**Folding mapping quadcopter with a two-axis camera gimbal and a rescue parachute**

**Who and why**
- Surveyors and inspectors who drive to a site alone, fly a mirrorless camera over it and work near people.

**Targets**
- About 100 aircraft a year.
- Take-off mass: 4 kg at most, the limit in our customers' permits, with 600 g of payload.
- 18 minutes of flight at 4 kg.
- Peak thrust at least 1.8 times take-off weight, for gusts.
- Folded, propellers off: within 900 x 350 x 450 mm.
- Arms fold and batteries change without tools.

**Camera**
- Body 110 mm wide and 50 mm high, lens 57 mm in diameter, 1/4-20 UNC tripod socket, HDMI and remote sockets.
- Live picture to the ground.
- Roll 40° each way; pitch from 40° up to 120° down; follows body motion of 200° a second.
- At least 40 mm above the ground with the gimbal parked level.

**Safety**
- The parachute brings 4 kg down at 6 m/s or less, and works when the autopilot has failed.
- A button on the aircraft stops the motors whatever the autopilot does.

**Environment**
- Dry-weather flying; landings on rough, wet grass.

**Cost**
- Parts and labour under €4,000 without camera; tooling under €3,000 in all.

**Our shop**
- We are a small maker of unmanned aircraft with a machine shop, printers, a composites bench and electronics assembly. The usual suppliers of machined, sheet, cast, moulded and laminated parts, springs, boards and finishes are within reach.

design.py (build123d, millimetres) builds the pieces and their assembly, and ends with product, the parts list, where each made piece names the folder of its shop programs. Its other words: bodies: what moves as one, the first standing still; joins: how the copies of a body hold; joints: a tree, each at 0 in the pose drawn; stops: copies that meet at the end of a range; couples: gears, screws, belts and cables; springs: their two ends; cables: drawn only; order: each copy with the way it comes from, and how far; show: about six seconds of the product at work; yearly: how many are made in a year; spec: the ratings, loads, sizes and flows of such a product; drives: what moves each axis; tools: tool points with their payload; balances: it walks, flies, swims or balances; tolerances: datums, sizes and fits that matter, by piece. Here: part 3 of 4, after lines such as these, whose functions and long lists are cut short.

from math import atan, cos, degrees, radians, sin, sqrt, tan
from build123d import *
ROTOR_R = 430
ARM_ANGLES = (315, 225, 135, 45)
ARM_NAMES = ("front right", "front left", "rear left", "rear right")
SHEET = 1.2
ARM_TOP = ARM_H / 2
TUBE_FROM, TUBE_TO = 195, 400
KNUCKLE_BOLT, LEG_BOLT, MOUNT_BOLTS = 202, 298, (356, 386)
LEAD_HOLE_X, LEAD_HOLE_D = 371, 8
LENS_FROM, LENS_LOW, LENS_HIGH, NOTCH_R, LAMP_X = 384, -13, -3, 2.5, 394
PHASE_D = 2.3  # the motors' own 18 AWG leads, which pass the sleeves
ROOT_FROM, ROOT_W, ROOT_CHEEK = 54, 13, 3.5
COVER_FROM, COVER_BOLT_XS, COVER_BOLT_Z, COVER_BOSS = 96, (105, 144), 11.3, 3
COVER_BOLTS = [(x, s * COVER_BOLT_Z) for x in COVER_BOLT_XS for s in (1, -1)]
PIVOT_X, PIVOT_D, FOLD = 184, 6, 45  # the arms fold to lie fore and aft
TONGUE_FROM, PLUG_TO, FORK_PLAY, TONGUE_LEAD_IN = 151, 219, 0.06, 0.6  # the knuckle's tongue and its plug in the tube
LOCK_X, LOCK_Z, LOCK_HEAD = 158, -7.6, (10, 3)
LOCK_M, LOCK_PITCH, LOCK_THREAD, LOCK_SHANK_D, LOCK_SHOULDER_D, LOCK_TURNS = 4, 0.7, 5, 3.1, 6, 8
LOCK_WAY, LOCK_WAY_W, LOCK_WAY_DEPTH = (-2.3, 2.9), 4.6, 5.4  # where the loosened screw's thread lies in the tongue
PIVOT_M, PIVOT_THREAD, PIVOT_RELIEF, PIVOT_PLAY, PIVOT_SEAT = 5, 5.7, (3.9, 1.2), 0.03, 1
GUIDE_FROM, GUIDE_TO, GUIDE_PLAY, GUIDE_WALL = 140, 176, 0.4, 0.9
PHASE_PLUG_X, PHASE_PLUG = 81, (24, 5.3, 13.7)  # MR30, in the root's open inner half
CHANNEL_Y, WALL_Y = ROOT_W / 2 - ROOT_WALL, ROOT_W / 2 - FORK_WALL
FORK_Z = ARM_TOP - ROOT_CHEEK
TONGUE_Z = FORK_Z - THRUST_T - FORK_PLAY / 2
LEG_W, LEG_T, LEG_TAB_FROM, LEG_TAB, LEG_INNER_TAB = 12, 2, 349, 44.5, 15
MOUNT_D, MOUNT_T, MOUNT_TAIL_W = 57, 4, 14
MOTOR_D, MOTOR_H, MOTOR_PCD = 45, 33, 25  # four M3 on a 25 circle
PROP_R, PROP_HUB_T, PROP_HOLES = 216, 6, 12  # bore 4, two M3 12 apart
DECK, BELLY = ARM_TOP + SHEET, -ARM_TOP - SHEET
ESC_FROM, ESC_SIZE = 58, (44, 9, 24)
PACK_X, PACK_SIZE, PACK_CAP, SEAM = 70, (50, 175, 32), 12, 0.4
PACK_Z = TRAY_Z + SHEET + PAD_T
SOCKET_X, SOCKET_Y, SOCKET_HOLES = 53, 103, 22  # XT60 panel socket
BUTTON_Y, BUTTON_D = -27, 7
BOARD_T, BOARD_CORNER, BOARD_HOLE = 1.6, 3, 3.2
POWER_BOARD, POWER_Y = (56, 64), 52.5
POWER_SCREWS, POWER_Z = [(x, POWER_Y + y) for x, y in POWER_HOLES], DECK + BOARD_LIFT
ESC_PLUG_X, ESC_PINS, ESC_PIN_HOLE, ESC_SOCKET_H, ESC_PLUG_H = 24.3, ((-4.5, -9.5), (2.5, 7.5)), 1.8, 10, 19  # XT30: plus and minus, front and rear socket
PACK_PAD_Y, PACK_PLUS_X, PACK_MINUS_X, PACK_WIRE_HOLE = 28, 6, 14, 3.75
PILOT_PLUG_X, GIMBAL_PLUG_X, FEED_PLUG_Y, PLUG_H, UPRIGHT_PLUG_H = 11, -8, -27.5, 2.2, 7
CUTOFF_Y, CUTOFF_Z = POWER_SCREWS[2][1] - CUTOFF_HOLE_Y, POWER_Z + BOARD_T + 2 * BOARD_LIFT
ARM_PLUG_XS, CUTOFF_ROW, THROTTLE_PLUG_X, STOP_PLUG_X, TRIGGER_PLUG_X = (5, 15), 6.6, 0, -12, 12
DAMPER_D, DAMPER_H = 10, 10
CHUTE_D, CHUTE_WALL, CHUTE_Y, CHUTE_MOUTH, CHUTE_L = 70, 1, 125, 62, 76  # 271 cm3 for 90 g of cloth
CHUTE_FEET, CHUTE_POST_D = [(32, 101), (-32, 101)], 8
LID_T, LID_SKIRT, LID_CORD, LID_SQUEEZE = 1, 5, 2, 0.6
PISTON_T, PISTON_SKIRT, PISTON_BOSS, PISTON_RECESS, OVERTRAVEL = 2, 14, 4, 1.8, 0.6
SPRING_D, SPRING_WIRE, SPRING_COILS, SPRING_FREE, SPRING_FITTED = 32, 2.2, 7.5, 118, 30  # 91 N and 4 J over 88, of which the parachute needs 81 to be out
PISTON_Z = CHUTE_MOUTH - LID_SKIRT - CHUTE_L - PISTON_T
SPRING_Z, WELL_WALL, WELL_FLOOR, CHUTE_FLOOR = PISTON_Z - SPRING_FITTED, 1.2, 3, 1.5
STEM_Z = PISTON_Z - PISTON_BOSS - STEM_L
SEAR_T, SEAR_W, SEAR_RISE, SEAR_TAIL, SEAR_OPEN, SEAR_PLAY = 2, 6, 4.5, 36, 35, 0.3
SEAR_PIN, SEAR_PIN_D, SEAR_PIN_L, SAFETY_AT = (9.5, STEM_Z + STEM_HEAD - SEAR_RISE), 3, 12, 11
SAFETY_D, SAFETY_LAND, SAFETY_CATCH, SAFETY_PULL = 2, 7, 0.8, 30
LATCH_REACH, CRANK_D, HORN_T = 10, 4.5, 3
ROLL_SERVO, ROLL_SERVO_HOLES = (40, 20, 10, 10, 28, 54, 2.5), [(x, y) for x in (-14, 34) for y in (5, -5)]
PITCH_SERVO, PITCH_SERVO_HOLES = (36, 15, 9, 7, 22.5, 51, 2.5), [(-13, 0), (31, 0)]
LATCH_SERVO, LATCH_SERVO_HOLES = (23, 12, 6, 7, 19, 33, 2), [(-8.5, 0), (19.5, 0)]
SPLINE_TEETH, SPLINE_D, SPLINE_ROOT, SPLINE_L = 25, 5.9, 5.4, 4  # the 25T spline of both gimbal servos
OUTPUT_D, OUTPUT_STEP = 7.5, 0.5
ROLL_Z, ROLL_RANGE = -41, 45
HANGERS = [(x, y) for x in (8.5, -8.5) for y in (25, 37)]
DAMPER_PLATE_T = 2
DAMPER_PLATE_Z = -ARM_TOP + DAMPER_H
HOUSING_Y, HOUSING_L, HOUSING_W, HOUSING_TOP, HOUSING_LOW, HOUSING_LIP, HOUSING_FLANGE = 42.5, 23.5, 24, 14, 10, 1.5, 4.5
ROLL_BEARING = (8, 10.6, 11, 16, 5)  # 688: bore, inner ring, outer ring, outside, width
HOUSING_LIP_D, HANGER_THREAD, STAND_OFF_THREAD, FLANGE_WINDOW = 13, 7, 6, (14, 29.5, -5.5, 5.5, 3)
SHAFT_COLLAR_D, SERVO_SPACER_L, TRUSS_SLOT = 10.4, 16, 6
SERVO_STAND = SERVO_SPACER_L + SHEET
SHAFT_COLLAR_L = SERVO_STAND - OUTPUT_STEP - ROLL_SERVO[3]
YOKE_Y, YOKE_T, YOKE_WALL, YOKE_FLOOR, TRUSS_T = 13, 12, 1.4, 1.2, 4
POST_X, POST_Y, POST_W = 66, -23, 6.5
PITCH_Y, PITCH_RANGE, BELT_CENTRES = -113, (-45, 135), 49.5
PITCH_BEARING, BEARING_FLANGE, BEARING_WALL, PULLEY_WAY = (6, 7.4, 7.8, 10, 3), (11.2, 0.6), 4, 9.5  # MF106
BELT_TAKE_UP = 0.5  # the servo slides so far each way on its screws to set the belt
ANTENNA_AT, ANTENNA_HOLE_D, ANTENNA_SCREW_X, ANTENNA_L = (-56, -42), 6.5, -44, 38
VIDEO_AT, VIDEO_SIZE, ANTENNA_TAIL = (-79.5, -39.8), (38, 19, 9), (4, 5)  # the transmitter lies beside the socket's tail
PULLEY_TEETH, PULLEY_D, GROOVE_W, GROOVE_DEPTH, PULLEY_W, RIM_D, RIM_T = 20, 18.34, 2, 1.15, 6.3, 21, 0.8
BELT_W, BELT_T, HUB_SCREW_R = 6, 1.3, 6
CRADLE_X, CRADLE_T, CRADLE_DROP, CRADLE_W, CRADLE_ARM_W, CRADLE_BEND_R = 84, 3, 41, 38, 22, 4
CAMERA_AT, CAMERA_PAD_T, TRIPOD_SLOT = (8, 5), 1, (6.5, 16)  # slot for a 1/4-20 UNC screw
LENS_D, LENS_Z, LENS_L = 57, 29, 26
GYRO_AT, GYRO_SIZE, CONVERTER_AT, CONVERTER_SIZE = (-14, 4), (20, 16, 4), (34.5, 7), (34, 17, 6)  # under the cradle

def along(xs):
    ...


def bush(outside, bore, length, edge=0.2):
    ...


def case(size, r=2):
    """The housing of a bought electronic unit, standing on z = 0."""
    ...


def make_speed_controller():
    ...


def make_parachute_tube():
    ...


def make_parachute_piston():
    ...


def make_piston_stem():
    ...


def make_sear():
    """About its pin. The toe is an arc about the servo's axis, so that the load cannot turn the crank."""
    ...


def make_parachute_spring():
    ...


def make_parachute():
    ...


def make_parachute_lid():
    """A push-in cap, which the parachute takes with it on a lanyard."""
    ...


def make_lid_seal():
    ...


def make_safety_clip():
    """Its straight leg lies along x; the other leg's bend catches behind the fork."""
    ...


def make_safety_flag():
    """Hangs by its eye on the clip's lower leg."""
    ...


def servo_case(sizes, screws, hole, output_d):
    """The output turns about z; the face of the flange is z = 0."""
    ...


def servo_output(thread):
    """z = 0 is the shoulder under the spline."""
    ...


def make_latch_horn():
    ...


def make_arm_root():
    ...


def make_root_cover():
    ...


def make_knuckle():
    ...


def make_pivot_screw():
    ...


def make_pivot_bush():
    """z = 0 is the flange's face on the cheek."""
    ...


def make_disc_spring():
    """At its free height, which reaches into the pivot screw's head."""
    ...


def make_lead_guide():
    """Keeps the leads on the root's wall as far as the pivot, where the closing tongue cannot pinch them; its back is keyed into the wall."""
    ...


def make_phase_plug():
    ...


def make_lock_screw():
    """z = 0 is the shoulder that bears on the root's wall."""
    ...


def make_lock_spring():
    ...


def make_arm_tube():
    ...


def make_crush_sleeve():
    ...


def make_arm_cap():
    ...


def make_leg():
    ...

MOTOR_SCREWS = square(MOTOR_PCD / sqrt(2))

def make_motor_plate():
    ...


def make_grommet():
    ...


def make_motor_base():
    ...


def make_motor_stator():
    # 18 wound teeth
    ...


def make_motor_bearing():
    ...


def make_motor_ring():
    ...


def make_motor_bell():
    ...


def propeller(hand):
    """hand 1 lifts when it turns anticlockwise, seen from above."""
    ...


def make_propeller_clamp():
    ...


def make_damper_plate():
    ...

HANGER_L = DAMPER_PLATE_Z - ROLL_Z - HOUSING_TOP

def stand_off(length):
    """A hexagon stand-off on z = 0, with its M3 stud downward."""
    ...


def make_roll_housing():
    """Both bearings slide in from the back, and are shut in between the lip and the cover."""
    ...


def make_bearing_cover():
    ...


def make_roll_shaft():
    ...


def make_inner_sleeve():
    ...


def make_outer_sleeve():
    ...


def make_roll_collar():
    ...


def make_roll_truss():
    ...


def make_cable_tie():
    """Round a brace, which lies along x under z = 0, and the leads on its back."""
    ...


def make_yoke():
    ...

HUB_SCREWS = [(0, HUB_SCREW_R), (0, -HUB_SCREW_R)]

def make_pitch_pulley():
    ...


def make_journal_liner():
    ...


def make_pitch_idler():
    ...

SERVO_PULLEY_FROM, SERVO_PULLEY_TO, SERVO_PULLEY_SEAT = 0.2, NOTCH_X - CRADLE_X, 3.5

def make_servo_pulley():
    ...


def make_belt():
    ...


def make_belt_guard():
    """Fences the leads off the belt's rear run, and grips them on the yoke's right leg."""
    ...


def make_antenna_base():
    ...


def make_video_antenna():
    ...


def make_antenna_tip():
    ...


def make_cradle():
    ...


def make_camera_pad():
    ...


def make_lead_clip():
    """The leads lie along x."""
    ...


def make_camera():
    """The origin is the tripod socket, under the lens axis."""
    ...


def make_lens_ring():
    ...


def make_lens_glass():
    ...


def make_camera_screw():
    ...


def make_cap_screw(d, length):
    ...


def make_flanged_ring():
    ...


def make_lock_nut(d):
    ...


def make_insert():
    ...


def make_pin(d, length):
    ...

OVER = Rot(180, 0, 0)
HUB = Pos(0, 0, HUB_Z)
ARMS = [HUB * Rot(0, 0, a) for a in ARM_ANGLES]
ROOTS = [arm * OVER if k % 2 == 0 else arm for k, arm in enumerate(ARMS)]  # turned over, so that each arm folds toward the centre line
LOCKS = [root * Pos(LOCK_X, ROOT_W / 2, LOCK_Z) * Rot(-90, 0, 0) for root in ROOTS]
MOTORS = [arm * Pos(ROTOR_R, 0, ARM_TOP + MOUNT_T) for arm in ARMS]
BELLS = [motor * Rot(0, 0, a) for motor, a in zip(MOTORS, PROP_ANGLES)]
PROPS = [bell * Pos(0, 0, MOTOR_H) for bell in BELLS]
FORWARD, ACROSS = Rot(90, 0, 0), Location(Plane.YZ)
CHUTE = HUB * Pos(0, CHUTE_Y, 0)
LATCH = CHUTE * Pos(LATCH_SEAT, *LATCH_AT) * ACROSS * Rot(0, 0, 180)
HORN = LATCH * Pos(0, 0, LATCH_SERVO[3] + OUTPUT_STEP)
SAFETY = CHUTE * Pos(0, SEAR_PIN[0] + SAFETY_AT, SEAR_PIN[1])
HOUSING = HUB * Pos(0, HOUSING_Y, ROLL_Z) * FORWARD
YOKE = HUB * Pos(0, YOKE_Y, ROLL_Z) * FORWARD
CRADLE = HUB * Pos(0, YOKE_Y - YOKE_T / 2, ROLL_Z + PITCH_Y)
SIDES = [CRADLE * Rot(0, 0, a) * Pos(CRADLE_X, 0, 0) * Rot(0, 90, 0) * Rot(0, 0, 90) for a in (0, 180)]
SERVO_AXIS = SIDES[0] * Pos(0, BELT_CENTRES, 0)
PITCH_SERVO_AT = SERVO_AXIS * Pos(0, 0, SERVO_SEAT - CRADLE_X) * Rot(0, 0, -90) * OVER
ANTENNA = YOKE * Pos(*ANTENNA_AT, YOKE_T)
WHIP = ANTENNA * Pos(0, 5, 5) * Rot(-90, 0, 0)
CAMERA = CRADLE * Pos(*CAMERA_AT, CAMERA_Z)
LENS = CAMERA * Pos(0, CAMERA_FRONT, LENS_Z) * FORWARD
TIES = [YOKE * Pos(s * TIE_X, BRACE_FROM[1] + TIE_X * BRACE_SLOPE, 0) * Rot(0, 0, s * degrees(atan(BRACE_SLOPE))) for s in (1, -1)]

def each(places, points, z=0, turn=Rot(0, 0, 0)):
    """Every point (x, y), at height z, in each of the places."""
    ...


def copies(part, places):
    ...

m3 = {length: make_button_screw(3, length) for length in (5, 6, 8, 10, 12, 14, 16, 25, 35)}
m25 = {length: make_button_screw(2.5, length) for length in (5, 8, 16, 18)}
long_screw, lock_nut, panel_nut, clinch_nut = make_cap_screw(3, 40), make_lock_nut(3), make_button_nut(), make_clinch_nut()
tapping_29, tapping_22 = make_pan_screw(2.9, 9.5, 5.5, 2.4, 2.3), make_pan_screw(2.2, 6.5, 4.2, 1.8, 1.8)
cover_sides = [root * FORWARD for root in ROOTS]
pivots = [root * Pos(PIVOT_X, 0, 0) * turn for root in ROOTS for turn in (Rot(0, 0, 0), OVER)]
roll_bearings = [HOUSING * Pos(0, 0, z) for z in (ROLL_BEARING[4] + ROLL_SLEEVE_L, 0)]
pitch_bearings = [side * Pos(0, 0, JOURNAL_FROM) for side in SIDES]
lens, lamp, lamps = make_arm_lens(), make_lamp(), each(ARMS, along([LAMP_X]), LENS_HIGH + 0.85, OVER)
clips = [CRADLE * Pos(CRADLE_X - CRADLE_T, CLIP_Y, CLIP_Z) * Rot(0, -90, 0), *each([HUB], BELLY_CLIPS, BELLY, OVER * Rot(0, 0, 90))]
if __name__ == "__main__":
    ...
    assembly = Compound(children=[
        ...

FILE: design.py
        CHUTE * make_parachute_tube(),  # Parachute tube-1
        *copies(make_insert(), each([HUB], CHUTE_FEET, ARM_TOP) + each([HUB], CHUTE_FEET, -ARM_TOP, OVER)),  # Insert
        *copies(m3[5], each([HUB], CHUTE_FEET, DECK) + each([HUB], CHUTE_FEET, BELLY, OVER)),  # Parachute screw
        CHUTE * Pos(0, 0, SPRING_Z) * make_parachute_spring(),  # Parachute spring-1
        CHUTE * Pos(0, 0, PISTON_Z) * make_parachute_piston(),  # Parachute piston-1
        CHUTE * Pos(0, 0, STEM_Z) * make_piston_stem(),  # Piston stem-1
        CHUTE * Pos(0, 0, PISTON_Z + PISTON_T - PISTON_RECESS) * m3[12],  # Stem screw-1
        CHUTE * Pos(0, 0, PISTON_Z + PISTON_T) * make_parachute(),  # Parachute-1
        CHUTE * Pos(0, 0, CHUTE_MOUTH) * make_parachute_lid(),  # Parachute lid-1
        CHUTE * Pos(0, 0, CHUTE_MOUTH - LID_SKIRT / 2) * make_lid_seal(),  # Lid seal-1
        CHUTE * Pos(-SEAR_T / 2, *SEAR_PIN) * ACROSS * make_sear(),  # Sear-1
        CHUTE * Pos(-SEAR_PIN_L / 2, *SEAR_PIN) * ACROSS * make_pin(SEAR_PIN_D, SEAR_PIN_L),  # Sear pin-1
        SAFETY * make_safety_clip(),  # Safety clip-1
        SAFETY * Pos(SEAR_PIN_L / 2 + 12, 0, -SAFETY_LAND - SAFETY_D / 2) * ACROSS * make_safety_flag(),  # Safety flag-1
        LATCH * servo_case(LATCH_SERVO, LATCH_SERVO_HOLES, 2.3, 4.8),  # Latch servo-1
        HORN * make_latch_horn(),  # Latch horn-1
        HORN * Pos(0, LATCH_REACH, HORN_T) * make_cap_screw(2.5, 3),  # Crank pin-1
        *copies(tapping_22, each([LATCH], LATCH_SERVO_HOLES, -LATCH_SERVO[6], OVER)),  # Latch servo screw
        *copies(make_arm_root(), ROOTS),  # Arm root
        *copies(make_root_cover(), each(cover_sides, [(0, 0)], ROOT_W / 2)),  # Root cover
        *copies(m25[18], each(cover_sides, COVER_BOLTS, -ROOT_W / 2, OVER)),  # Cover bolt
        *copies(make_lock_nut(2.5), each(cover_sides, COVER_BOLTS, ROOT_W / 2 + SHEET)),  # Cover nut
        *copies(make_speed_controller(), each(ROOTS, [(ESC_FROM + ESC_SIZE[0] / 2, (ROOT_W + ESC_SIZE[1]) / 2)])),  # Speed controller
        *copies(make_knuckle(), ROOTS),  # Knuckle
        *copies(make_lead_guide(), ROOTS),  # Lead guide
        *copies(make_phase_plug(), each(ROOTS, [(PHASE_PLUG_X, CHANNEL_Y - PHASE_PLUG[1] / 2)])),  # Phase plug
        *copies(make_pivot_bush(), each(pivots, [(0, 0)], FORK_Z)),  # Pivot bush
        *copies(make_disc_spring(), each(pivots, [(0, 0)], ARM_TOP)),  # Disc spring
        *copies(make_pivot_screw(), each(pivots, [(0, 0)], TONGUE_Z - PIVOT_SEAT)),  # Pivot screw
        *copies(make_lock_spring(), LOCKS),  # Lock spring
        *copies(make_lock_screw(), LOCKS),  # Lock screw
        *copies(make_arm_tube(), ARMS),  # Arm tube
        *copies(make_crush_sleeve(), each(ARMS, along([LEG_BOLT, *MOUNT_BOLTS]), -ARM_TOP)),  # Crush sleeve
        *copies(lens, ARMS[:2]),  # Front lens
        *copies(lens, ARMS[2:]),  # Rear lens
        *copies(lamp, lamps[:2]),  # Front lamp
        *copies(lamp, lamps[2:]),  # Rear lamp
        *copies(make_arm_cap(), ARMS),  # Arm cap
        *copies(make_leg(), ARMS),  # Leg
        *copies(make_motor_plate(), each(MOTORS, [(0, 0)], -MOUNT_T)),  # Motor plate
        *copies(make_grommet(), each(ARMS, along([LEAD_HOLE_X]), ARM_TOP + MOUNT_T)),  # Grommet
        *copies(m3[35], each(ARMS, along([KNUCKLE_BOLT]), ARM_TOP)),  # Knuckle bolt
        *copies(long_screw, each(ARMS, along([LEG_BOLT]), ARM_TOP)),  # Leg bolt
        *copies(lock_nut, each(ARMS, along([LEG_BOLT]), -ARM_TOP - LEG_T, OVER)),  # Leg nut
        *copies(lock_nut, each(ARMS, along([KNUCKLE_BOLT]), -ARM_TOP, OVER)),  # Knuckle nut
        *copies(make_cap_screw(3, 45), each(ARMS, along(MOUNT_BOLTS), -ARM_TOP - LEG_T, OVER)),  # Mount bolt
        *copies(lock_nut, each(ARMS, along(MOUNT_BOLTS), ARM_TOP + MOUNT_T)),  # Mount nut
        *copies(make_motor_base(), MOTORS),  # Motor base
        *copies(make_motor_stator(), MOTORS),  # Motor stator
        *copies(make_motor_bearing(), [motor * Pos(0, 0, z) for motor in MOTORS for z in (0.6, 20)]),  # Motor bearing
        *copies(m3[10], each(MOTORS, MOTOR_SCREWS, -MOUNT_T, OVER)),  # Motor screw
        *copies(make_motor_bell(), BELLS),  # Motor bell
        *copies(make_motor_ring(), BELLS),  # Magnet ring
        *copies(propeller(1), PROPS[0::2]),  # Anticlockwise propeller
        *copies(propeller(-1), PROPS[1::2]),  # Clockwise propeller
        *copies(make_propeller_clamp(), each(PROPS, [(0, 0)], PROP_HUB_T)),  # Propeller clamp
        *copies(m3[12], each(PROPS, along([PROP_HOLES / 2, -PROP_HOLES / 2]), PROP_HUB_T + SHEET)),  # Propeller screw
        HUB * Pos(0, 0, DAMPER_PLATE_Z) * make_damper_plate(),  # Damper plate-1
        *copies(stand_off(HANGER_L), each([HUB], HANGERS, ROLL_Z + HOUSING_TOP)),  # Hanger
        *copies(m3[8], each([HUB], HANGERS, DAMPER_PLATE_Z + DAMPER_PLATE_T)),  # Hanger screw
        HOUSING * make_roll_housing(),  # Roll housing-1
        *copies(bush(ROLL_BEARING[3], ROLL_BEARING[2], ROLL_BEARING[4], 0.3), roll_bearings),  # Roll bearing outer
        *copies(bush(ROLL_BEARING[1], ROLL_BEARING[0], ROLL_BEARING[4], 0), roll_bearings),  # Roll bearing inner
        HOUSING * Pos(0, 0, ROLL_BEARING[4]) * make_inner_sleeve(),  # Inner sleeve-1
        HOUSING * Pos(0, 0, ROLL_BEARING[4]) * make_outer_sleeve(),  # Outer sleeve-1
        HOUSING * Pos(0, 0, HOUSING_L - HOUSING_LIP) * make_roll_collar(),  # Roll collar-1
        HOUSING * make_roll_shaft(),  # Roll shaft-1
        HOUSING * Pos(0, 0, -SHEET) * make_bearing_cover(),  # Bearing cover-1
        *copies(stand_off(SERVO_SPACER_L), each([HOUSING], ROLL_SERVO_HOLES, -SHEET, OVER)),  # Servo spacer
        HOUSING * Pos(0, 0, -SERVO_STAND) * servo_case(ROLL_SERVO, ROLL_SERVO_HOLES, 3.4, OUTPUT_D),  # Roll servo-1
        HOUSING * Pos(0, 0, -SHAFT_COLLAR_L) * servo_output(3),  # Roll servo output-1

        *copies(m3[8], each([HOUSING], ROLL_SERVO_HOLES, -SERVO_STAND - ROLL_SERVO[6], OVER)),  # Roll servo screw
        YOKE * Pos(0, 0, -TRUSS_T) * make_roll_truss(),  # Roll truss-1
        YOKE * bush(9, 3.2, 0.8, 0),  # Roll washer-1
        YOKE * Pos(0, 0, 0.8) * long_screw,  # Roll screw-1
        YOKE * make_yoke(),  # Yoke-1
        *copies(m3[16], each([YOKE], [(POST_X, POST_Y), (-POST_X, POST_Y)], YOKE_T)),  # Truss screw
        *copies(make_flanged_ring(), pitch_bearings),  # Pitch bearing outer
        *copies(bush(PITCH_BEARING[1], PITCH_BEARING[0], PITCH_BEARING[4], 0), pitch_bearings),  # Pitch bearing inner
        PITCH_SERVO_AT * servo_case(PITCH_SERVO, PITCH_SERVO_HOLES, 3 + 2 * BELT_TAKE_UP, OUTPUT_D),  # Pitch servo-1
        PITCH_SERVO_AT * Pos(0, 0, PITCH_SERVO[3] + OUTPUT_STEP) * Rot(0, 0, -90) * servo_output(2.5),  # Pitch servo output-1
        *copies(m3[8], each([PITCH_SERVO_AT], PITCH_SERVO_HOLES, -PITCH_SERVO[6], OVER)),  # Pitch servo screw
        SERVO_AXIS * make_servo_pulley(),  # Servo pulley-1
        SERVO_AXIS * Pos(0, 0, SERVO_PULLEY_SEAT) * OVER * m25[16],  # Pulley screw-1
        SIDES[0] * Pos(0, 0, PULLEY_W - BELT_W - 0.1) * make_belt(),  # Belt-1
        YOKE * make_belt_guard(),  # Belt guard-1
        *copies(make_cable_tie(), TIES),  # Cable tie
        SIDES[0] * make_pitch_pulley(),  # Pitch pulley-1
        SIDES[0] * make_journal_liner(),  # Journal liner-1
        SIDES[1] * make_pitch_idler(),  # Pitch idler-1
        YOKE * Pos(*VIDEO_AT, YOKE_T - YOKE_FLOOR) * OVER * case(VIDEO_SIZE, 3),  # Video transmitter-1
        ANTENNA * make_antenna_base(),  # Antenna base-1
        WHIP * make_video_antenna(),  # Video antenna-1
        WHIP * Pos(0, 0, ANTENNA_L - 15) * make_antenna_tip(),  # Antenna tip-1
        YOKE * Pos(ANTENNA_SCREW_X, ANTENNA_AT[1], YOKE_T + 1.6) * m3[8],  # Antenna screw-1
        CRADLE * make_cradle(),  # Cradle-1
        *copies(m25[8], each(SIDES, HUB_SCREWS, -CRADLE_T, OVER)),  # Cradle screw
        CRADLE * Pos(*GYRO_AT, -CRADLE_DROP) * OVER * case(GYRO_SIZE),  # Cradle gyro-1
        CRADLE * Pos(*CONVERTER_AT, -CRADLE_DROP) * OVER * case(CONVERTER_SIZE),  # Video converter-1
        *copies(make_lead_clip(), clips),  # Lead clip
        CAMERA * Pos(0, 0, -CAMERA_PAD_T) * make_camera_pad(),  # Camera pad-1
        CAMERA * make_camera(),  # Camera-1
        LENS * Pos(0, 0, LENS_L - 2) * make_lens_ring(),  # Lens ring-1
        LENS * Pos(0, 0, LENS_L - 4) * make_lens_glass(),  # Lens glass-1
        CAMERA * Pos(0, 0, -CAMERA_PAD_T - CRADLE_T) * OVER * make_camera_screw(),  # Camera screw-1
    ])


def named(piece, count=1, first=1):
    return [f"{piece}-{k}" for k in range(first, first + count)]


def share(piece, k, count=1):
    """The copies of a piece that belong to arm k."""
    return named(piece, count, k * count + 1)


def point(place, x=0, y=0, z=0):
    return [round(v, 3) for v in (place * Pos(x, y, z)).position]


def way(place, x=0, y=0, z=1):
    return [round(v, 5) for v in (place * Pos(x, y, z)).position - place.position]


def tapped(d, pitch, points, z0, z1):
    return [{"male": False, "d": d, "pitch": pitch, "from": [x, y, z0], "to": [x, y, z1]} for x, y in points]


def studded(d, pitch, z):
    return [{"male": True, "d": d, "pitch": pitch, "from": [0, 0, 0], "to": [0, 0, z]}]


def lock_thread(y0, y1):
    return [{"male": False, "d": LOCK_M, "pitch": LOCK_PITCH, "from": [LOCK_X, y0, LOCK_Z], "to": [LOCK_X, y1, LOCK_Z]}]


def stand_off_threads(length):
    return studded(3, 0.5, -STAND_OFF_THREAD) + tapped(3, 0.5, [(0, 0)], length, length - STAND_OFF_THREAD - 2)


def made(name, material, finish, **more):
    return {name: {"folder": name.lower().replace(" ", "_"), "material": material, "finish": finish, **more}}


def bought(names, what, finish=None, grams=None, **more):
    words = {"bought": what, **({"finish": finish} if finish else {}), **({"grams": grams} if grams else {}), **more}
    return {name: words for name in names.split(", ")}


AL_6061, AL_7075, AL_5052, STAINLESS = "aluminium 6061-T6", "aluminium 7075-T6", "aluminium 5052-H32", "stainless steel 303"
BLACK, GREY = "#1b1b1d anodised aluminium", "#7d828c anodised aluminium"
BLACK_PLASTIC, SHELL, DARK_STEEL, BRIGHT = "#1d1d1f plastic", "#4b4f5a paint", "blackened steel", "stainless steel"
MOTOR = "brushless outrunner motor 4012, 400 KV, 22.2 V 550 W"
ROLL_DRIVE = "brushless servo 40 x 20, 25T spline, 7.4 V 22 W, 3.5 N m"
PITCH_DRIVE = "brushless mini servo 36 x 15, 25T spline, 7.4 V 11 W, 1.3 N m, 180 degrees"
LATCH_DRIVE = "metal-geared micro servo 23 x 12, 3.7 V 2 W, 0.3 N m, with horn"
CAMERA_UNIT = "mirrorless camera with wide lens and its own battery"
ANTENNA_UNIT = "5.8 GHz whip antenna on a flange socket, with coaxial pigtail"
SAFETY_UNIT = "R-clip 2 with a remove-before-flight flag"

PIECES = {
    **made("Bottom plate", AL_7075, BLACK), **made("Top plate", AL_7075, BLACK), **made("Pack tray", AL_7075, BLACK),
    **made("Hub spacer", AL_6061, BLACK), **made("Tray spacer", AL_6061, BLACK), **made("Board spacer", "acetal (POM)", BLACK_PLASTIC),
    **made("Bridle spool", AL_6061, BLACK),
    **made("Pack pad", "foam", "#202020 foam"), **made("Autopilot pad", "foam", "#202020 foam"), **made("Autopilot tray", AL_7075, BLACK),
    **made("Canopy", "PA12", SHELL), **made("Mast", "PA12", "#34363d paint"), **made("Antenna cap", "PA12", SHELL),
    **made("Lamp block", "PA12", BLACK_PLASTIC),
    **made("Power board", "FR4", "black"), **made("Gimbal board", "FR4", "green"), **made("Lamp board", "FR4", "black"),
    **made("Cutoff board", "FR4", "green"),
    **made("Parachute tube", "PA12", BLACK_PLASTIC), **made("Parachute piston", "PA12", BLACK_PLASTIC),
    **made("Parachute lid", "PA12", BLACK_PLASTIC), **made("Parachute spring", "stainless steel 304", "stainless steel"),
    **made("Piston stem", AL_7075, BLACK), **made("Sear", "stainless steel 304", "stainless steel"),
    **made("Arm root", AL_7075, GREY, threads=lock_thread(ROOT_W / 2, WALL_Y)), **made("Root cover", AL_7075, GREY), **made("Lead guide", "PA12", BLACK_PLASTIC),
    **made("Knuckle", AL_6061, GREY, threads=tapped(PIVOT_M, 0.8, [(PIVOT_X, 0)], PIVOT_SEAT - TONGUE_Z, TONGUE_Z - PIVOT_SEAT)
           + lock_thread(WALL_Y - LOCK_WAY_DEPTH, -ROOT_W / 2)),
    **made("Pivot screw", STAINLESS, "stainless steel", threads=[{"male": True, "d": PIVOT_M, "pitch": 0.8, "from": [0, 0, -PIVOT_RELIEF[1]], "to": [0, 0, -PIVOT_THREAD]}]),
    **made("Lock screw", STAINLESS, "stainless steel", threads=[{"male": True, "d": LOCK_M, "pitch": LOCK_PITCH, "from": [0, 0, LOCK_THREAD - ROOT_W], "to": [0, 0, -ROOT_W]}]),
    **made("Lock spring", "stainless steel 304", "stainless steel"),
    **made("Arm tube", AL_6061, BLACK), **made("Crush sleeve", AL_6061, "aluminium"),
    **made("Front lens", "PETG", "#a01820 plastic", folder="arm_lens"), **made("Rear lens", "PETG", "#1c2420 plastic", folder="arm_lens"),
    **made("Arm cap", "PA12", BLACK_PLASTIC), **made("Belt guard", "PA12", BLACK_PLASTIC),
    **made("Leg", AL_6061, BLACK), **made("Motor plate", AL_6061, BLACK), **made("Propeller clamp", AL_7075, GREY),
    **made("Damper plate", AL_7075, BLACK), **made("Roll housing", AL_6061, BLACK),
    **made("Bearing cover", AL_7075, BLACK), **made("Roll shaft", AL_7075, "aluminium"),
    **made("Inner sleeve", AL_6061, "aluminium"), **made("Outer sleeve", AL_6061, "aluminium"), **made("Roll collar", AL_6061, "aluminium"),
    **made("Roll truss", AL_6061, BLACK), **made("Yoke", AL_6061, BLACK), **made("Cradle", AL_5052, BLACK),
    **made("Pitch pulley", AL_7075, BLACK), **made("Servo pulley", AL_7075, BLACK), **made("Pitch idler", AL_7075, BLACK),
    **made("Camera pad", "rubber", "black rubber"),

    **bought("Motor base", MOTOR, "aluminium", 17, threads=tapped(3, 0.5, MOTOR_SCREWS, 0, 6)),
    **bought("Motor stator", MOTOR, "copper", 68), **bought("Motor bearing", MOTOR, "steel", 1),
    **bought("Motor bell", MOTOR, "aluminium", 15, threads=tapped(3, 0.5, along([PROP_HOLES / 2, -PROP_HOLES / 2]), MOTOR_H, 26)),
    **bought("Magnet ring", MOTOR, "#18181a paint", 26),
    **bought("Anticlockwise propeller", "carbon propeller 17 x 5.8, anticlockwise", "#666b74 plastic", 25),
    **bought("Clockwise propeller", "carbon propeller 17 x 5.8, clockwise", "#666b74 plastic", 25),
    **bought("Speed controller", "brushless speed controller 22.2 V 40 A, with heat sink", "#6e1119 paint", 22),
    **bought("Pack", "lithium polymer battery 6S 22.2 V 4 Ah in a hard case, with protection board and thermistor", "#232122 plastic", 500),
    **bought("Pack strap", "hook-and-loop strap 30 wide, with buckle", "#161616 fabric", 6, material="fabric"),
    **bought("Pack socket", "XT60 panel socket, 60 A", "#e0b020 plastic", 5, threads=tapped(2.5, 0.45, along([SOCKET_HOLES / 2, -SOCKET_HOLES / 2]), 0, -4)),
    **bought("Pack plug", "XT60 plug, 60 A", "#e0b020 plastic", 4),
    **bought("Phase plug", "MR30 plug and socket, three poles, 30 A", "#e0b020 plastic", 2.5),
    **bought("Pivot bush", "flanged plain bush 6 x 7 x 4, flange 11 x 0.5", BLACK_PLASTIC, 0.1, material="acetal (POM)"),
    **bought("Disc spring", "stainless disc spring DIN 2093 C 12.5 x 6.2 x 0.35", "stainless steel", 0.25, material="stainless spring steel 301", flexible=True),
    **bought("Safety clip", SAFETY_UNIT, "stainless steel", 2, material="stainless spring steel 301", flexible=True),
    **bought("Safety flag", SAFETY_UNIT, "#c0281e plastic", 0.3, material="PVC"),
    **bought("Hanger", f"aluminium hexagon stand-off M3 x {HANGER_L}, male and female", BLACK, 1.3, threads=stand_off_threads(HANGER_L)),
    **bought("Servo spacer", f"aluminium hexagon stand-off M3 x {SERVO_SPACER_L}, male and female", BLACK, 0.9, threads=stand_off_threads(SERVO_SPACER_L)),
    **bought("Autopilot", "flight controller module with gyros and barometer, 5.3 V 2 W", "#2a2c30 plastic", 37),
    **bought("Satellite receiver", "GNSS receiver with patch antenna and compass, 5 V 0.3 W", "#c8b9a0 plastic", 14),
    **bought("Telemetry radio", "telemetry radio 868 MHz with antenna socket, 5 V 1 W", "#2a2c30 plastic", 16),
    **bought("Control receiver", "control receiver 2.4 GHz with antenna socket, 5 V 0.3 W", "#2a2c30 plastic", 8),
    **bought("Telemetry antenna", "stud-mounted stub antenna 868 MHz with coaxial lead", BLACK_PLASTIC, 6, threads=studded(BUTTON_D, 0.75, 5)),
    **bought("Control antenna", "stud-mounted stub antenna 2.4 GHz with coaxial lead", BLACK_PLASTIC, 6, threads=studded(BUTTON_D, 0.75, 5)),
    **bought("Parachute trigger", "parachute trigger with arming switch, free-fall sensor, its own receiver and antenna, run contact, protected cell and buzzer, 3.7 V", "#2a2c30 plastic", 14),
    **bought("Arming button", "latching stop button, normally closed, sealed, 5 V", "stainless steel", 2, threads=studded(BUTTON_D, 0.75, -6)),
    **bought("Button nut, Antenna nut", "panel nut M7 x 0.75", "stainless steel", 0.7, threads=tapped(BUTTON_D, 0.75, [(0, 0)], 0, 2)),
    **bought("Light pipe", "panel light pipe 3 x 7", "white plastic", 0.1),
    **bought("Front lamp", "LED 3", "red plastic"), **bought("Rear lamp", "LED 3", "green plastic"),
    **bought("Grommet", "rubber grommet for an 8 hole, 4.8 grip", "black rubber", 0.2, material="rubber"),
    **bought("Top edge strip", "rubber edge strip for 1.2 sheet, 55 long", "black rubber", 0.3, material="rubber"),
    **bought("Arm lead strip", "rubber edge strip for 1.2 sheet, 119 long", "black rubber", 0.7, material="rubber"),
    **bought("Pack lead strip", "rubber edge strip for 1.2 sheet, 84 long", "black rubber", 0.5, material="rubber"),
    **bought("Lid seal", "sponge rubber cord 2, glued into a ring", "black rubber", 0.3, material="foam"),
    **bought("Cable tie", "nylon cable tie 2.5 wide", BLACK_PLASTIC, 0.1, material="PA6"),
    **bought("Journal liner", "nylon sleeving 3.9 x 0.2, 14 long", BLACK_PLASTIC, 0.04, material="PA6"),
    **bought("Lead clip", "self-adhesive cable clip 12 x 14", BLACK_PLASTIC, 0.2, material="PA6"),
    **bought("Damping ball", "hollow silicone damping ball 11 x 10, 0.3 N/mm", "black rubber", 0.4, material="silicone"),
    **bought("Damper", "silicone bobbin damper 10 x 10, M3 both ends", "black rubber", 1.5, material="silicone",
             threads=tapped(3, 0.5, [(0, 0)], 0, 4.5) + tapped(3, 0.5, [(0, 0)], DAMPER_H, DAMPER_H - 4.5)),
    **bought("Parachute", "rescue parachute 1.8 m2, packed", "#e0641c fabric", 90, material="fabric"),
    **bought("Latch servo", LATCH_DRIVE, BLACK_PLASTIC, 11), **bought("Latch horn", LATCH_DRIVE, "aluminium", 1.5, threads=tapped(2.5, 0.45, [(0, LATCH_REACH)], HORN_T, 0)),
    **bought("Roll servo", ROLL_DRIVE, "#1b1b1d paint", 59.5), **bought("Roll servo output", ROLL_DRIVE, "steel", 2.5, threads=tapped(3, 0.5, [(0, 0)], SPLINE_L, -5)),
    **bought("Pitch servo", PITCH_DRIVE, "#1b1b1d paint", 38.5), **bought("Pitch servo output", PITCH_DRIVE, "steel", 2.5, threads=tapped(2.5, 0.45, [(0, 0)], SPLINE_L, -5)),
    **bought("Belt", "toothed belt 159-3GT, 3 mm pitch, 6 wide", "black rubber", 2.4, material="rubber"),
    **bought("Roll bearing outer, Roll bearing inner", "BEARING 688"),
    **bought("Pitch bearing outer, Pitch bearing inner", "flanged ball bearing MF106ZZ, 6 x 10 x 3", "steel", 0.4),
    **bought("Video transmitter", "video transmitter 5.8 GHz with 5 V output, 7.4 V 1 W", BLACK_PLASTIC, 9),
    **bought("Video converter", "HDMI to composite video converter, 5 V 1 W", BLACK_PLASTIC, 6),
    **bought("Antenna base", ANTENNA_UNIT, "#b8a878 brass", 5), **bought("Video antenna", ANTENNA_UNIT, "white plastic", 0.6),
    **bought("Antenna tip", ANTENNA_UNIT, BLACK_PLASTIC, 0.3),
    **bought("Cradle gyro", "six-axis gyro module, I2C, 3.3 V", BLACK_PLASTIC, 2),
    **bought("Camera", CAMERA_UNIT, "#202322 plastic", 343, threads=tapped(6.35, 1.27, [(0, 0)], 0, 6.5)),
    **bought("Lens ring", CAMERA_UNIT, "aluminium", 2), **bought("Lens glass", CAMERA_UNIT, "#1c3028 plastic", 5),
    **bought("Camera screw", "camera screw 1/4-20 UNC", "stainless steel", 6, threads=studded(6.35, 1.27, -8.5)),

    **bought("Damper foot screw, Damper top screw", "ISO7380 M3x5", BLACK, material=AL_7075), **bought("Spacer screw, Canopy screw", "ISO7380 M3x6", BLACK, material=AL_7075),
    **bought("Board screw", "ISO7380 M3x14", BLACK, material=AL_7075), **bought("Stack screw", "ISO7380 M3x25", BLACK, material=AL_7075),
    **bought("Cover bolt", "ISO7380 M2.5x18", "aluminium", material=AL_7075), **bought("Cover nut", "ISO10511 M2.5", "aluminium", material=AL_7075),
    **bought("Board nut", "ISO10511 M3", "aluminium", material=AL_7075),

    **bought("Parachute screw", "ISO7380 M3x5", DARK_STEEL), **bought("Root screw", "ISO7380 M3x6", DARK_STEEL),
    **bought("Pitch servo screw, Antenna screw, Roll servo screw, Hanger screw", "ISO7380 M3x8", DARK_STEEL), **bought("Motor screw", "ISO7380 M3x10", DARK_STEEL),
    **bought("Propeller screw, Stem screw", "ISO7380 M3x12", BRIGHT), **bought("Tray screw", "ISO7380 M3x14", BRIGHT),
    **bought("Truss screw", "ISO7380 M3x16", BRIGHT),
    **bought("Knuckle bolt", "ISO7380 M3x35", BRIGHT), **bought("Leg bolt", "ISO4762 M3x40", BRIGHT), **bought("Roll screw", "ISO4762 M3x40"),
    **bought("Mount bolt", "ISO4762 M3x45", BRIGHT), **bought("Crank pin", "ISO4762 M2.5x3", BRIGHT),
    **bought("Socket screw", "ISO7380 M2.5x5"), **bought("Cradle screw", "ISO7380 M2.5x8", DARK_STEEL), **bought("Pulley screw", "ISO7380 M2.5x16"),
    **bought("Mast screw, Lamp block screw", "TAPPING 2.9x9.5"), **bought("Lamp board screw, Latch servo screw", "TAPPING 2.2x6.5"),
    **bought("Knuckle nut, Mount nut, Leg nut", "ISO10511 M3"),
    **bought("Clinch nut", "CLINCH M3"), **bought("Insert", "INSERT M3x4"), **bought("Sear pin", "ISO2338 3x12", BRIGHT),
    **bought("Roll washer", "wide washer DIN 9021 M3", "steel", 0.4),
}

ARM_BODIES, ROTOR_BODIES, LOCK_BODIES = ([f"{name} {kind}" for name in ARM_NAMES] for kind in ("arm", "rotor", "lock"))
ARM_PIECES = {"Knuckle": 1, "Pivot screw": 2, "Arm tube": 1, "Crush sleeve": 3, "Arm cap": 1,
              "Leg": 1, "Motor plate": 1, "Grommet": 1, "Knuckle bolt": 1, "Knuckle nut": 1, "Leg bolt": 1, "Leg nut": 1,
              "Mount bolt": 2, "Mount nut": 2, "Motor base": 1, "Motor stator": 1, "Motor bearing": 2, "Motor screw": 4}
ROTOR_PIECES = {"Motor bell": 1, "Magnet ring": 1, "Propeller clamp": 1, "Propeller screw": 2}
# Neighbours must turn opposite ways for yaw to be steered, so the rear pair take their hands from the front pair
PROPELLERS = [f"{hand} propeller-{n}" for n in (1, 2) for hand in ("Anticlockwise", "Clockwise")]
LENSES, LAMPS_OF_ARMS = (named(f"Front {piece}", 2) + named(f"Rear {piece}", 2) for piece in ("lens", "lamp"))
CAMERA_PARTS = ["Camera-1", "Lens ring-1", "Lens glass-1"]
ANTENNA_PARTS = ["Antenna base-1", "Video antenna-1", "Antenna tip-1"]
SAFETY_PARTS = ["Safety clip-1", "Safety flag-1"]

BODIES = {
    "frame": ["Bottom plate-1"],
    **{ARM_BODIES[k]: [c for piece, n in ARM_PIECES.items() for c in share(piece, k, n)] + [LENSES[k], LAMPS_OF_ARMS[k]] for k in range(4)},
    **{ROTOR_BODIES[k]: [c for piece, n in ROTOR_PIECES.items() for c in share(piece, k, n)] + [PROPELLERS[k]] for k in range(4)},
    **{LOCK_BODIES[k]: share("Lock screw", k) for k in range(4)},
    "yoke": ["Yoke-1", "Roll truss-1", "Roll shaft-1", "Roll servo output-1", "Inner sleeve-1", "Roll collar-1", "Roll washer-1", "Roll screw-1",
             "Pitch servo-1", "Belt-1", "Video transmitter-1", "Antenna screw-1", *ANTENNA_PARTS, *named("Roll bearing inner", 2),
             *named("Truss screw", 2), *named("Pitch bearing outer", 2), *named("Pitch servo screw", 2), "Belt guard-1", *named("Cable tie", 2)],
    "servo pulley": ["Servo pulley-1", "Pitch servo output-1", "Pulley screw-1"],
    "cradle": ["Cradle-1", "Pitch pulley-1", "Pitch idler-1", "Cradle gyro-1", "Video converter-1", "Camera pad-1", "Camera screw-1", *CAMERA_PARTS,
               *named("Pitch bearing inner", 2), *named("Cradle screw", 4), "Lead clip-1", "Journal liner-1"],
    "latch": ["Latch horn-1", "Crank pin-1"],
    "sear": ["Sear-1"],
    "safety": SAFETY_PARTS,
    "lid": ["Parachute lid-1", "Lid seal-1"],
    "piston": ["Parachute piston-1", "Piston stem-1", "Stem screw-1", "Parachute-1"],
}


def joined(how, *pairs, count=1):
    return [[f"{a}-{n}", f"{b}-{n}", how] for a, b in pairs for n in range(1, count + 1)]


JOINS = [
    # Hardened nuts, whose serrated shanks are clinched into the plate
    *[[nut, "Top plate-1", "press"] for nut in named("Clinch nut", 4)],
    # The bushes are made oversize, and close to their bore in a reamed seat
    *[[sleeve, f"Arm root-{k + 1}", "press"] for k in range(4) for sleeve in share("Pivot bush", k, 2)],
    # Knurled inserts, melted in
    *[[insert, "Parachute tube-1", "press"] for insert in named("Insert", 4)],
    # The plugs hold by their sprung contacts and pull out by hand
    *joined("press", ("Pack plug", "Pack socket"), count=2),
    # Straps are drawn through their buckles and close by hook and loop, cable ties by their ratchets
    *joined("tie", ("Pack strap", "Pack"), ("Pack strap", "Pack tray"), count=2),
    *[[tie, "Roll truss-1", "tie"] for tie in named("Cable tie", 2)],
    # Epoxy
    *joined("glue", ("Knuckle", "Arm tube"), ("Arm cap", "Arm tube"), ("Lead guide", "Arm root"), ("Root cover", "Arm root"), count=4),
    *[[sleeve, f"Arm tube-{k + 1}", "glue"] for k in range(4) for sleeve in share("Crush sleeve", k, 3)],
    *joined("glue", ("Sear pin", "Parachute tube"), ("Belt guard", "Yoke"), ("Journal liner", "Pitch pulley")),
    *joined("glue", ("Parachute spring", "Parachute tube")),  # its closed bottom coil is potted in the well
    *[[LENSES[k], other, "glue"] for k in range(4) for other in (LAMPS_OF_ARMS[k], f"Arm tube-{k + 1}")],
    *[[pipe, "Lamp block-1", "glue"] for pipe in named("Light pipe", 3)],
    # A bead of silicone, which also keeps rain out
    *joined("glue", ("Antenna cap", "Mast"), ("Satellite receiver", "Mast")),
    # Double-sided tape, which peels off for a change
    *joined("glue", ("Speed controller", "Arm root"), ("Phase plug", "Arm root"), count=4), *joined("glue", ("Pack pad", "Pack tray"), count=2),
    *joined("glue", ("Autopilot pad", "Autopilot tray"), ("Autopilot", "Autopilot pad"), ("Telemetry radio", "Top plate"), ("Control receiver", "Telemetry radio"),
            ("Parachute trigger", "Parachute tube"), ("Video transmitter", "Yoke"), ("Video converter", "Cradle"),
            ("Cradle gyro", "Cradle"), ("Camera pad", "Cradle"), ("Lead clip", "Cradle")),
    *[[clip, "Bottom plate-1", "glue"] for clip in named("Lead clip", 2, 2)],
    # The camera is bought whole; its lens holds these by its own threads
    *joined("glue", ("Lens ring", "Camera"), ("Lens glass", "Camera")),
    # Retaining compound; the bent cradle springs to the width that the bearings set
    *[[ring, "Yoke-1", "glue"] for ring in named("Pitch bearing outer", 2)],
    ["Pitch bearing inner-1", "Pitch pulley-1", "glue"], ["Pitch bearing inner-2", "Pitch idler-1", "glue"],
    # Removable thread lock, not a lasting bond; all other screws in tapped metal have it too, but for the camera's and the locks
    *[[screw, f"{piece}-{k + 1}", "glue"] for k in range(4) for name, piece in (("Pivot screw", "Knuckle"), ("Propeller screw", "Motor bell")) for screw in share(name, k, 2)],
    *joined("glue", ("Roll screw", "Roll servo output"), ("Pulley screw", "Pitch servo output")),
]

LOCK_OPEN = {"turn": 360 * LOCK_TURNS, "slide": LOCK_PITCH * LOCK_TURNS}

JOINTS = [
    *[{"name": f"{name} fold", "type": "hinge", "on": "frame", "moves": ARM_BODIES[k], "at": point(ROOTS[k], PIVOT_X), "axis": way(ROOTS[k]),
       "range": [0, FOLD], "after": {**{f"{name} lock.{move}": value for move, value in LOCK_OPEN.items()}, f"{name} rotor": 90},
       "holds_by": [f"Disc spring-{2 * k + 1}", f"Pivot screw-{2 * k + 1}"]}
      for k, name in enumerate(ARM_NAMES)],
    # A lock screw turns and slides in the root's wall, and stays there when it has left the knuckle's thread; it comes out only if it is unscrewed through the wall as well.
    *[{"name": f"{name} lock", "type": "turn-slide", "on": "frame", "moves": LOCK_BODIES[k], "at": point(LOCKS[k]), "axis": way(LOCKS[k]),
       "range": {"slide": [0, ROOT_W], "turn": [0, LOCK_OPEN["turn"]]}, "comes_out": True, "holds_by": [f"Lock screw-{k + 1}", f"Knuckle-{k + 1}"]}
      for k, name in enumerate(ARM_NAMES)],
    *[{"name": f"{name} rotor", "type": "hinge", "on": ARM_BODIES[k], "moves": ROTOR_BODIES[k], "at": point(MOTORS[k], 0, 0, 12), "axis": [0, 0, 1]}
      for k, name in enumerate(ARM_NAMES)],
    {"name": "roll", "type": "hinge", "on": "frame", "moves": "yoke", "at": point(HOUSING, 0, 0, 11), "axis": [0, 1, 0], "range": [-ROLL_RANGE, ROLL_RANGE]},
    {"name": "pitch", "type": "hinge", "on": "yoke", "moves": "cradle", "at": point(CRADLE), "axis": [1, 0, 0], "range": list(PITCH_RANGE)},
    {"name": "pitch servo", "type": "hinge", "on": "yoke", "moves": "servo pulley", "at": point(PITCH_SERVO_AT), "axis": [1, 0, 0]},
    {"name": "parachute safety", "type": "slide", "on": "frame", "moves": "safety", "at": point(SAFETY), "axis": [1, 0, 0], "range": [0, SAFETY_PULL],
     "comes_out": True, "holds_by": ["Safety clip-1", "Parachute tube-1"]},
    {"name": "parachute latch", "type": "hinge", "on": "frame", "moves": "latch", "at": point(LATCH), "axis": [1, 0, 0], "range": [0, 90]},
    {"name": "parachute sear", "type": "hinge", "on": "frame", "moves": "sear", "at": point(CHUTE, 0, *SEAR_PIN), "axis": [-1, 0, 0],
     "range": [0, SEAR_OPEN], "after": {"parachute safety": SAFETY_PULL, "parachute latch": 90}, "holds_by": ["Sear-1", "Crank pin-1"]},
    {"name": "parachute lid", "type": "slide", "on": "frame", "moves": "lid", "at": point(CHUTE, 0, 0, CHUTE_MOUTH), "axis": [0, 0, 1],
     "range": [0, SPRING_FREE - SPRING_FITTED], "comes_out": True, "holds_by": ["Lid seal-1", "Parachute tube-1"]},
    # The parachute flies on from the end of the spring's stroke, where the piston's lanyard holds the piston back; here both are one body
    {"name": "parachute throw", "type": "slide", "on": "frame", "moves": "piston", "at": point(CHUTE, 0, 0, PISTON_Z), "axis": [0, 0, 1],
     "range": [0, SPRING_FREE - SPRING_FITTED], "comes_out": True, "holds_by": ["Piston stem-1", "Sear-1"],
     "after": {"parachute safety": SAFETY_PULL, "parachute latch": 90, "parachute sear": SEAR_OPEN, "parachute lid": SPRING_FREE - SPRING_FITTED}},
]

DRIVES = [
    *[{"joint": f"{name} rotor", "by": [f"Motor stator-{k + 1}", f"Magnet ring-{k + 1}"], "rated": 0.35, "peak": 0.6, "speed": 39000}
      for k, name in enumerate(ARM_NAMES)],
    {"joint": "roll", "by": ["Roll servo-1", "Roll servo output-1"], "rated": 1.1, "peak": 3.5, "speed": 300},
    {"joint": "pitch", "by": ["Pitch servo-1", "Pitch servo output-1"], "rated": 0.4, "peak": 1.3, "speed": 300},
    {"joint": "parachute latch", "by": ["Latch servo-1", "Latch horn-1"], "rated": 0.1, "peak": 0.3, "speed": 500},
]

UP, DOWN, FRONT, REAR, RIGHT, LEFT = [0, 0, 1], [0, 0, -1], [0, -1, 0], [0, 1, 0], [1, 0, 0], [-1, 0, 0]


def put(copies, side=UP, travel=30, **more):
    return {"put": [copies] if isinstance(copies, str) else copies, "from": side, "travel": travel, **more}


def group(name, *steps):
    return {"group": name, "steps": list(steps)}


def arm_steps(k):
    """The motor's leads are drawn through the tube while its inner end is still open, and get their plug last."""
    one = lambda piece, count=1: share(piece, k, count)
    out, inward, wall, cover = way(ARMS[k], 1, 0, 0), way(ARMS[k], -1, 0, 0), way(ROOTS[k], 0, 1, 0), way(ROOTS[k], 0, -1, 0)
    ends = [way(ROOTS[k]), way(ROOTS[k], 0, 0, -1)]
    return [
        group(f"lens {k + 1}", {"put": [LENSES[k]]}, put(LAMPS_OF_ARMS[k])),
        group(f"root {k + 1}", {"put": one("Arm root")}, put(one("Lead guide"), cover),
              *[{"put": [sleeve], "path": [way(ROOTS[k], 0, 0, -6 * s), way(ROOTS[k], 25, 0, 0)]} for sleeve, s in zip(one("Pivot bush", 2), (1, -1))],
              put(one("Root cover"), cover), put(one("Cover bolt", 4), wall), put(one("Cover nut", 4), cover)),
        group(f"arm {k + 1}", {"put": one("Arm tube")}, put(f"@lens {k + 1}", out), put(one("Crush sleeve", 3), DOWN, 35), put(one("Arm cap"), out),
              put(one("Motor plate")), put(one("Leg"), DOWN), put(one("Leg bolt"), UP, 45), put(one("Leg nut"), DOWN, 10),
              put(one("Mount bolt", 2), DOWN, 50), put(one("Mount nut", 2)), put(one("Grommet")),
              put(one("Motor base") + one("Motor stator") + one("Motor bearing", 2) + one("Motor bell") + one("Magnet ring")), put(one("Motor screw", 4), DOWN),
              put(one("Knuckle"), inward, 40), put(one("Knuckle bolt"), UP, 45), put(one("Knuckle nut"), DOWN, 10),
              put(f"@root {k + 1}", inward, 50), *[put(spring, end) for spring, end in zip(one("Disc spring", 2), ends)],
              *[put(screw, end) for screw, end in zip(one("Pivot screw", 2), ends)], put(one("Lock spring"), wall), put(one("Lock screw"), wall),
              put(one("Phase plug"), cover), put(one("Speed controller"), wall)),
    ]


def bearing(axis, n):
    return [f"{axis} bearing outer-{n}", f"{axis} bearing inner-{n}"]


ORDER = [
    {"put": ["Bottom plate-1"]}, put(named("Lead clip", 2, 2), DOWN),
    put(named("Hub spacer", 8)), put(named("Spacer screw", 8), DOWN), put(named("Damper", 4)), put(named("Damper foot screw", 4), DOWN),
    put(named("Board spacer", 4, 5)), put("Gimbal board-1"), put(named("Board screw", 4, 3), DOWN), put(named("Board nut", 4, 5)),
    group("lamps", {"put": ["Lamp block-1"]}, put(named("Light pipe", 3), FRONT), put("Lamp board-1", REAR), put(named("Lamp board screw", 2), REAR)),
    put("@lamps", FRONT), put(named("Lamp block screw", 2), DOWN),
    put(["Telemetry antenna-1", "Control antenna-1"], DOWN), put(named("Antenna nut", 2)),
    put("Damper plate-1"), put(named("Damper top screw", 4)),
    group("roll unit", {"put": ["Roll housing-1"]}, put(bearing("Roll", 1), REAR), put("Outer sleeve-1", REAR), put("Inner sleeve-1", REAR),
          put(bearing("Roll", 2), REAR), put("Roll shaft-1", REAR, 40), put("Bearing cover-1", REAR), put(named("Servo spacer", 4), REAR),
          put(["Roll servo-1", "Roll servo output-1"], REAR), put(named("Roll servo screw", 4), REAR, 55), put("Roll collar-1", FRONT), put(named("Hanger", 4))),
    put("@roll unit", DOWN), put(named("Hanger screw", 4), UP, 40),
    *[step for k in range(4) for step in (*arm_steps(k), put(f"@arm {k + 1}", UP, 40))], put(named("Root screw", 8), DOWN),
    group("deck", {"put": ["Top plate-1"]}, put(named("Clinch nut", 4), DOWN), put(["Top edge strip-1", "Arm lead strip-1", "Pack lead strip-1"]),
          put(named("Pack socket", 2), DOWN), put(named("Socket screw", 4)), put(named("Board screw", 2) + named("Stack screw", 2), DOWN),
          put(named("Board spacer", 4)), put("Power board-1"), put(named("Board spacer", 2, 9)), put(named("Board spacer", 2, 11)), put("Cutoff board-1"),
          put(named("Board nut", 4)), put(named("Damping ball", 4)), put("Autopilot tray-1"), put("Autopilot pad-1"), put("Autopilot-1"),
          put("Telemetry radio-1"), put("Control receiver-1")),
    # The leads of arms, gimbal board, lamps and antennas come up through the deck's windows, and are plugged in from above.
    put("@deck", UP, 50), put(named("Spacer screw", 8, 9)),
    # The bridle's eyes are laid round the spools before the trays shut them in.
    put(named("Bridle spool", 4)), put(named("Tray spacer", 4)), put(named("Pack tray", 2)), put(named("Tray screw", 8)), put(named("Pack pad", 2)),
    group("piston", {"put": ["Piston stem-1"]}, put("Parachute piston-1"), put("Stem screw-1")),
    group("lid", {"put": ["Parachute lid-1"]}, put("Lid seal-1", DOWN, 10)),
    group("parachute", {"put": ["Parachute tube-1"]}, put(named("Insert", 2)), put(named("Insert", 2, 3), DOWN),
          put(["Latch servo-1", "Latch horn-1"], LEFT, 40), put(named("Latch servo screw", 2), LEFT), put("Parachute spring-1", UP, 120), put("@piston", UP, 130),
          put("Sear-1", REAR, 60), put("Sear pin-1", RIGHT), put(SAFETY_PARTS, RIGHT, SAFETY_PULL), put("Crank pin-1", RIGHT),
          put("Parachute-1", UP, 90), put("@lid"), put("Parachute trigger-1", REAR)),
    put("@parachute", REAR, 50), put(named("Parachute screw", 2)), put(named("Parachute screw", 2, 3), DOWN),
    group("canopy", {"put": ["Canopy-1"]}, put("Arming button-1"), put("Button nut-1", DOWN, 70), put("Mast-1"), put(named("Mast screw", 2), DOWN, 70),
          put("Satellite receiver-1"), put("Antenna cap-1")),
    put("@canopy", UP, 70), put(named("Canopy screw", 4), UP, 70),
    # The cradle's leads are threaded through the journal before their contacts go into the plugs' housings.
    group("gimbal", {"put": ["Yoke-1"]}, put(bearing("Pitch", 1), LEFT), put(bearing("Pitch", 2), RIGHT), put("Pitch pulley-1", LEFT), put("Pitch idler-1", RIGHT),
          put(["Pitch servo-1", "Pitch servo output-1"], RIGHT), put(named("Pitch servo screw", 2), RIGHT),
          put("Servo pulley-1", LEFT), put("Pulley screw-1", LEFT), put("Belt-1", LEFT), put("Belt guard-1", REAR), put("Cradle-1", FRONT, 40),
          put(named("Cradle screw", 2), LEFT), put(named("Cradle screw", 2, 3), RIGHT), put("Journal liner-1", LEFT), put(["Cradle gyro-1", "Video converter-1"], DOWN),
          put("Lead clip-1", LEFT), put("Camera pad-1"), put("Video transmitter-1", REAR), put(ANTENNA_PARTS, FRONT), put("Antenna screw-1", FRONT),
          put("Roll truss-1", REAR), put(named("Truss screw", 2), FRONT)),
    # All of the gimbal's leads are plugged in from below, through the belly's window, so that it comes off by one screw with the hub shut.
    put("@gimbal", FRONT, 120), put("Roll washer-1", FRONT), put("Roll screw-1", FRONT, 50), {"put": named("Cable tie", 2), "in_place": "tied"},
    put(CAMERA_PARTS, FRONT, 60), put("Camera screw-1", DOWN),
    put(named("Pack", 2), UP, 40), {"put": named("Pack strap", 2), "in_place": "tied"}, put(named("Pack plug", 2)),
    put(PROPELLERS), put(named("Propeller clamp", 4)), put(named("Propeller screw", 8)),
]


def on(body, place, *points):
    return [(body, Vector(point(place, *p))) for p in points]


def hub(*points):
    return on("frame", HUB, *points)


def cable(d, colour, stations):
    """A cable through (body, point), which leaves each point along the line between its neighbours."""
    ways = [(stations[min(k + 1, len(stations) - 1)][1] - stations[max(k - 1, 0)][1]).normalized() for k in range(len(stations))]
    return {"d": d, "finish": f"{colour} rubber", "through": [[body, list(p), [round(v, 3) for v in w]] for (body, p), w in zip(stations, ways)]}


BOARD_FACE, CUTOFF_PLUGS = POWER_Z + BOARD_T, CUTOFF_Z + BOARD_T + UPRIGHT_PLUG_H


def side(i, *points):
    """Points in the hub, on the right for i = 1 and on the left for i = -1."""
    return hub(*[(i * x, y, z) for x, y, z in points])

def arm_cables(k):
    arm, body, front = ARMS[k], ARM_BODIES[k], k < 2
    s, i = -1 if k % 2 == 0 else 1, 1 if cos(radians(ARM_ANGLES[k])) > 0 else -1
    plug_y, plug_l = CHANNEL_Y - PHASE_PLUG[1] / 2, PHASE_PLUG[0] / 2

    def inside(lane, guide, y, z):
        """Through the lead guide and the knuckle, and past one side of the arm's bolts."""
        return (on("frame", arm, *[(x, guide[0] * s, guide[1]) for x in (GUIDE_FROM - 3, GUIDE_FROM + 1, GUIDE_TO - 6, GUIDE_TO)])
                + on(body, arm, *[(x, y * s, z) for x in (TUBE_FROM - 2, KNUCKLE_BOLT, PLUG_TO)],
                     *[(x, 3.6 * lane * s, z) for x in (LEG_BOLT - 40, LEG_BOLT, MOUNT_BOLTS[0] - 10, MOUNT_BOLTS[0])]))

    phases = []
    for n, guide, dx, y in ((-1, (2.2, -1.25), 0.9, 1.4 * s), (0, (0.1, 0), 0.9, -1.4 * s), (1, (2.2, 1.25), -1.5, 0)):
        z, pin = 2.5 * n, 3.5 * n
        phases += [cable(PHASE_D, "black", on("frame", arm, (ESC_FROM, 11 * s, z), (51, 11.5 * s, z), (45.5, 9.5 * s, z), (43.5, 4 * s, z), (45.5, -1.3 * s, z), (51, -3 * s, z),
                                              (59, -0.3 * s, z), (65, 2.2 * s, pin), (PHASE_PLUG_X - plug_l, plug_y * s, pin))),
                   cable(PHASE_D, "black", on("frame", arm, (PHASE_PLUG_X + plug_l, plug_y * s, pin)) + inside(1, guide, 3.2, z)
                         + on(body, arm, (364 + dx, 3 * s, z + 3), (LEAD_HOLE_X + dx, y, 11), (LEAD_HOLE_X + dx, y, 20), (377 + dx, 2 * y, 28), (388, 2 * y, 30),
                              (399, 2 * y, 27), (ROTOR_R - 21.5, 2 * y, 25)))]

    # Up through the deck, and over the power board into the plugs
    supply, plug_top = [], BOARD_FACE + ESC_PLUG_H
    for n, (colour, pin) in enumerate(zip(("red", "black"), ESC_PINS[not front])):
        x, y, z = 18 + 3.6 * n, POWER_Y + pin, 10.5 - 3.4 * n
        way_in = (side(i, (27 - 3 * n, -38, z), (x + 1, -22, z - 1), (x, 2, 6), (x, 11.6, 14), (x + 0.5, 15.5, 32), (x + 3.5, 21, 46 - 2 * n)) if front
                  else side(i, (24, 39, z), (x, 28, 7), (x, 17.5, 10), (x, 16, 18), (x - 0.5, 21, 31), (x - 2, 31, 44)))
        rise, over = (56 - 5 * n, ESC_PLUG_X + 0.5) if front else (51 + 6 * n, x - 2)
        supply.append(cable(3, colour, on("frame", arm, (ESC_FROM, 12 * s, z), (54, 12.5 * s, z)) + way_in
                            + side(i, (over, y - 13, rise), (ESC_PLUG_X - 0.5, y - 3, rise - 2), (ESC_PLUG_X, y, plug_top), (ESC_PLUG_X, y, BOARD_FACE + ESC_SOCKET_H))))

    def to_cutoff(n):
        x, plug = (7.5 if front else 12) + 1.3 * n, ARM_PLUG_XS[not front] + 1.3 * (n - 1)
        below = [(x + 10, -26, 3), (x, 0, 6), (x, 12, 16)] if front else [(x + 3, 32, 2.5), (x, 19, 6), (x, 15.5, 17)]
        return side(i, *below, (x, 17, 30), (x, 30, 44), (plug, 56, 49), (plug, CUTOFF_Y - CUTOFF_ROW - 2, 47), (plug, CUTOFF_Y - CUTOFF_ROW, CUTOFF_PLUGS))

    signal = cable(1.2, "white", on("frame", arm, (ESC_FROM, 14 * s, 0), (53, 15 * s, 1)) + to_cutoff(0))
    lamp = [cable(1, colour, to_cutoff(n)[::-1] + on("frame", arm, (42, -2 * s, z + 4), (52, -4.8 * s, z), (PHASE_PLUG_X, -3 * s, z), (COVER_BOLT_XS[0], -2 * s, 2 * z))
                  + inside(-1, (-1.1, 3 * z), -2.5, z)
                  + on(body, arm, (376, -3.6 * s, z + 1), (MOUNT_BOLTS[1], -3.6 * s, z + 4), (LAMP_X + z - 1.5, -s, z + 5), (LAMP_X + 2 * z, 0, LENS_HIGH + 4.8)))
            for colour, n, z in (("red", 1, 0.6), ("black", 2, -0.6))]
    return [*phases, *supply, *lamp, signal]


def pack_cables(i):
    """Each pole from the pack to its plug, and from the socket up into the power board, where it is soldered before the deck goes on."""
    rear, plus, minus, pad = PACK_SIZE[1] / 2, SOCKET_X - 3.6, SOCKET_X + 3.6, POWER_Y + PACK_PAD_Y
    return [*[cable(4, colour, side(i, (x + 4, rear, PACK_Z + 19), (x + 2, rear + 10, PACK_Z + 15), (x, SOCKET_Y, PACK_Z + 4), (x, SOCKET_Y, DECK + 11)))
              for colour, x in (("red", plus), ("black", minus))],
            cable(4, "red", side(i, (plus, SOCKET_Y, ARM_TOP - 14), (plus - 2.5, SOCKET_Y - 4, -6.5), (38, 91, -6), (24, 86, -2), (10, pad + 1, 4), (PACK_PLUS_X, pad, 15),
                                 (PACK_PLUS_X, pad, POWER_Z))),
            cable(4, "black", side(i, (minus, SOCKET_Y, ARM_TOP - 14), (minus - 1.5, SOCKET_Y - 5, -6), (48, 89.5, -3), (35, 85.5, 3), (19, pad + 1, 7), (PACK_MINUS_X, pad, 15),
                                   (PACK_MINUS_X, pad, POWER_Z)))]
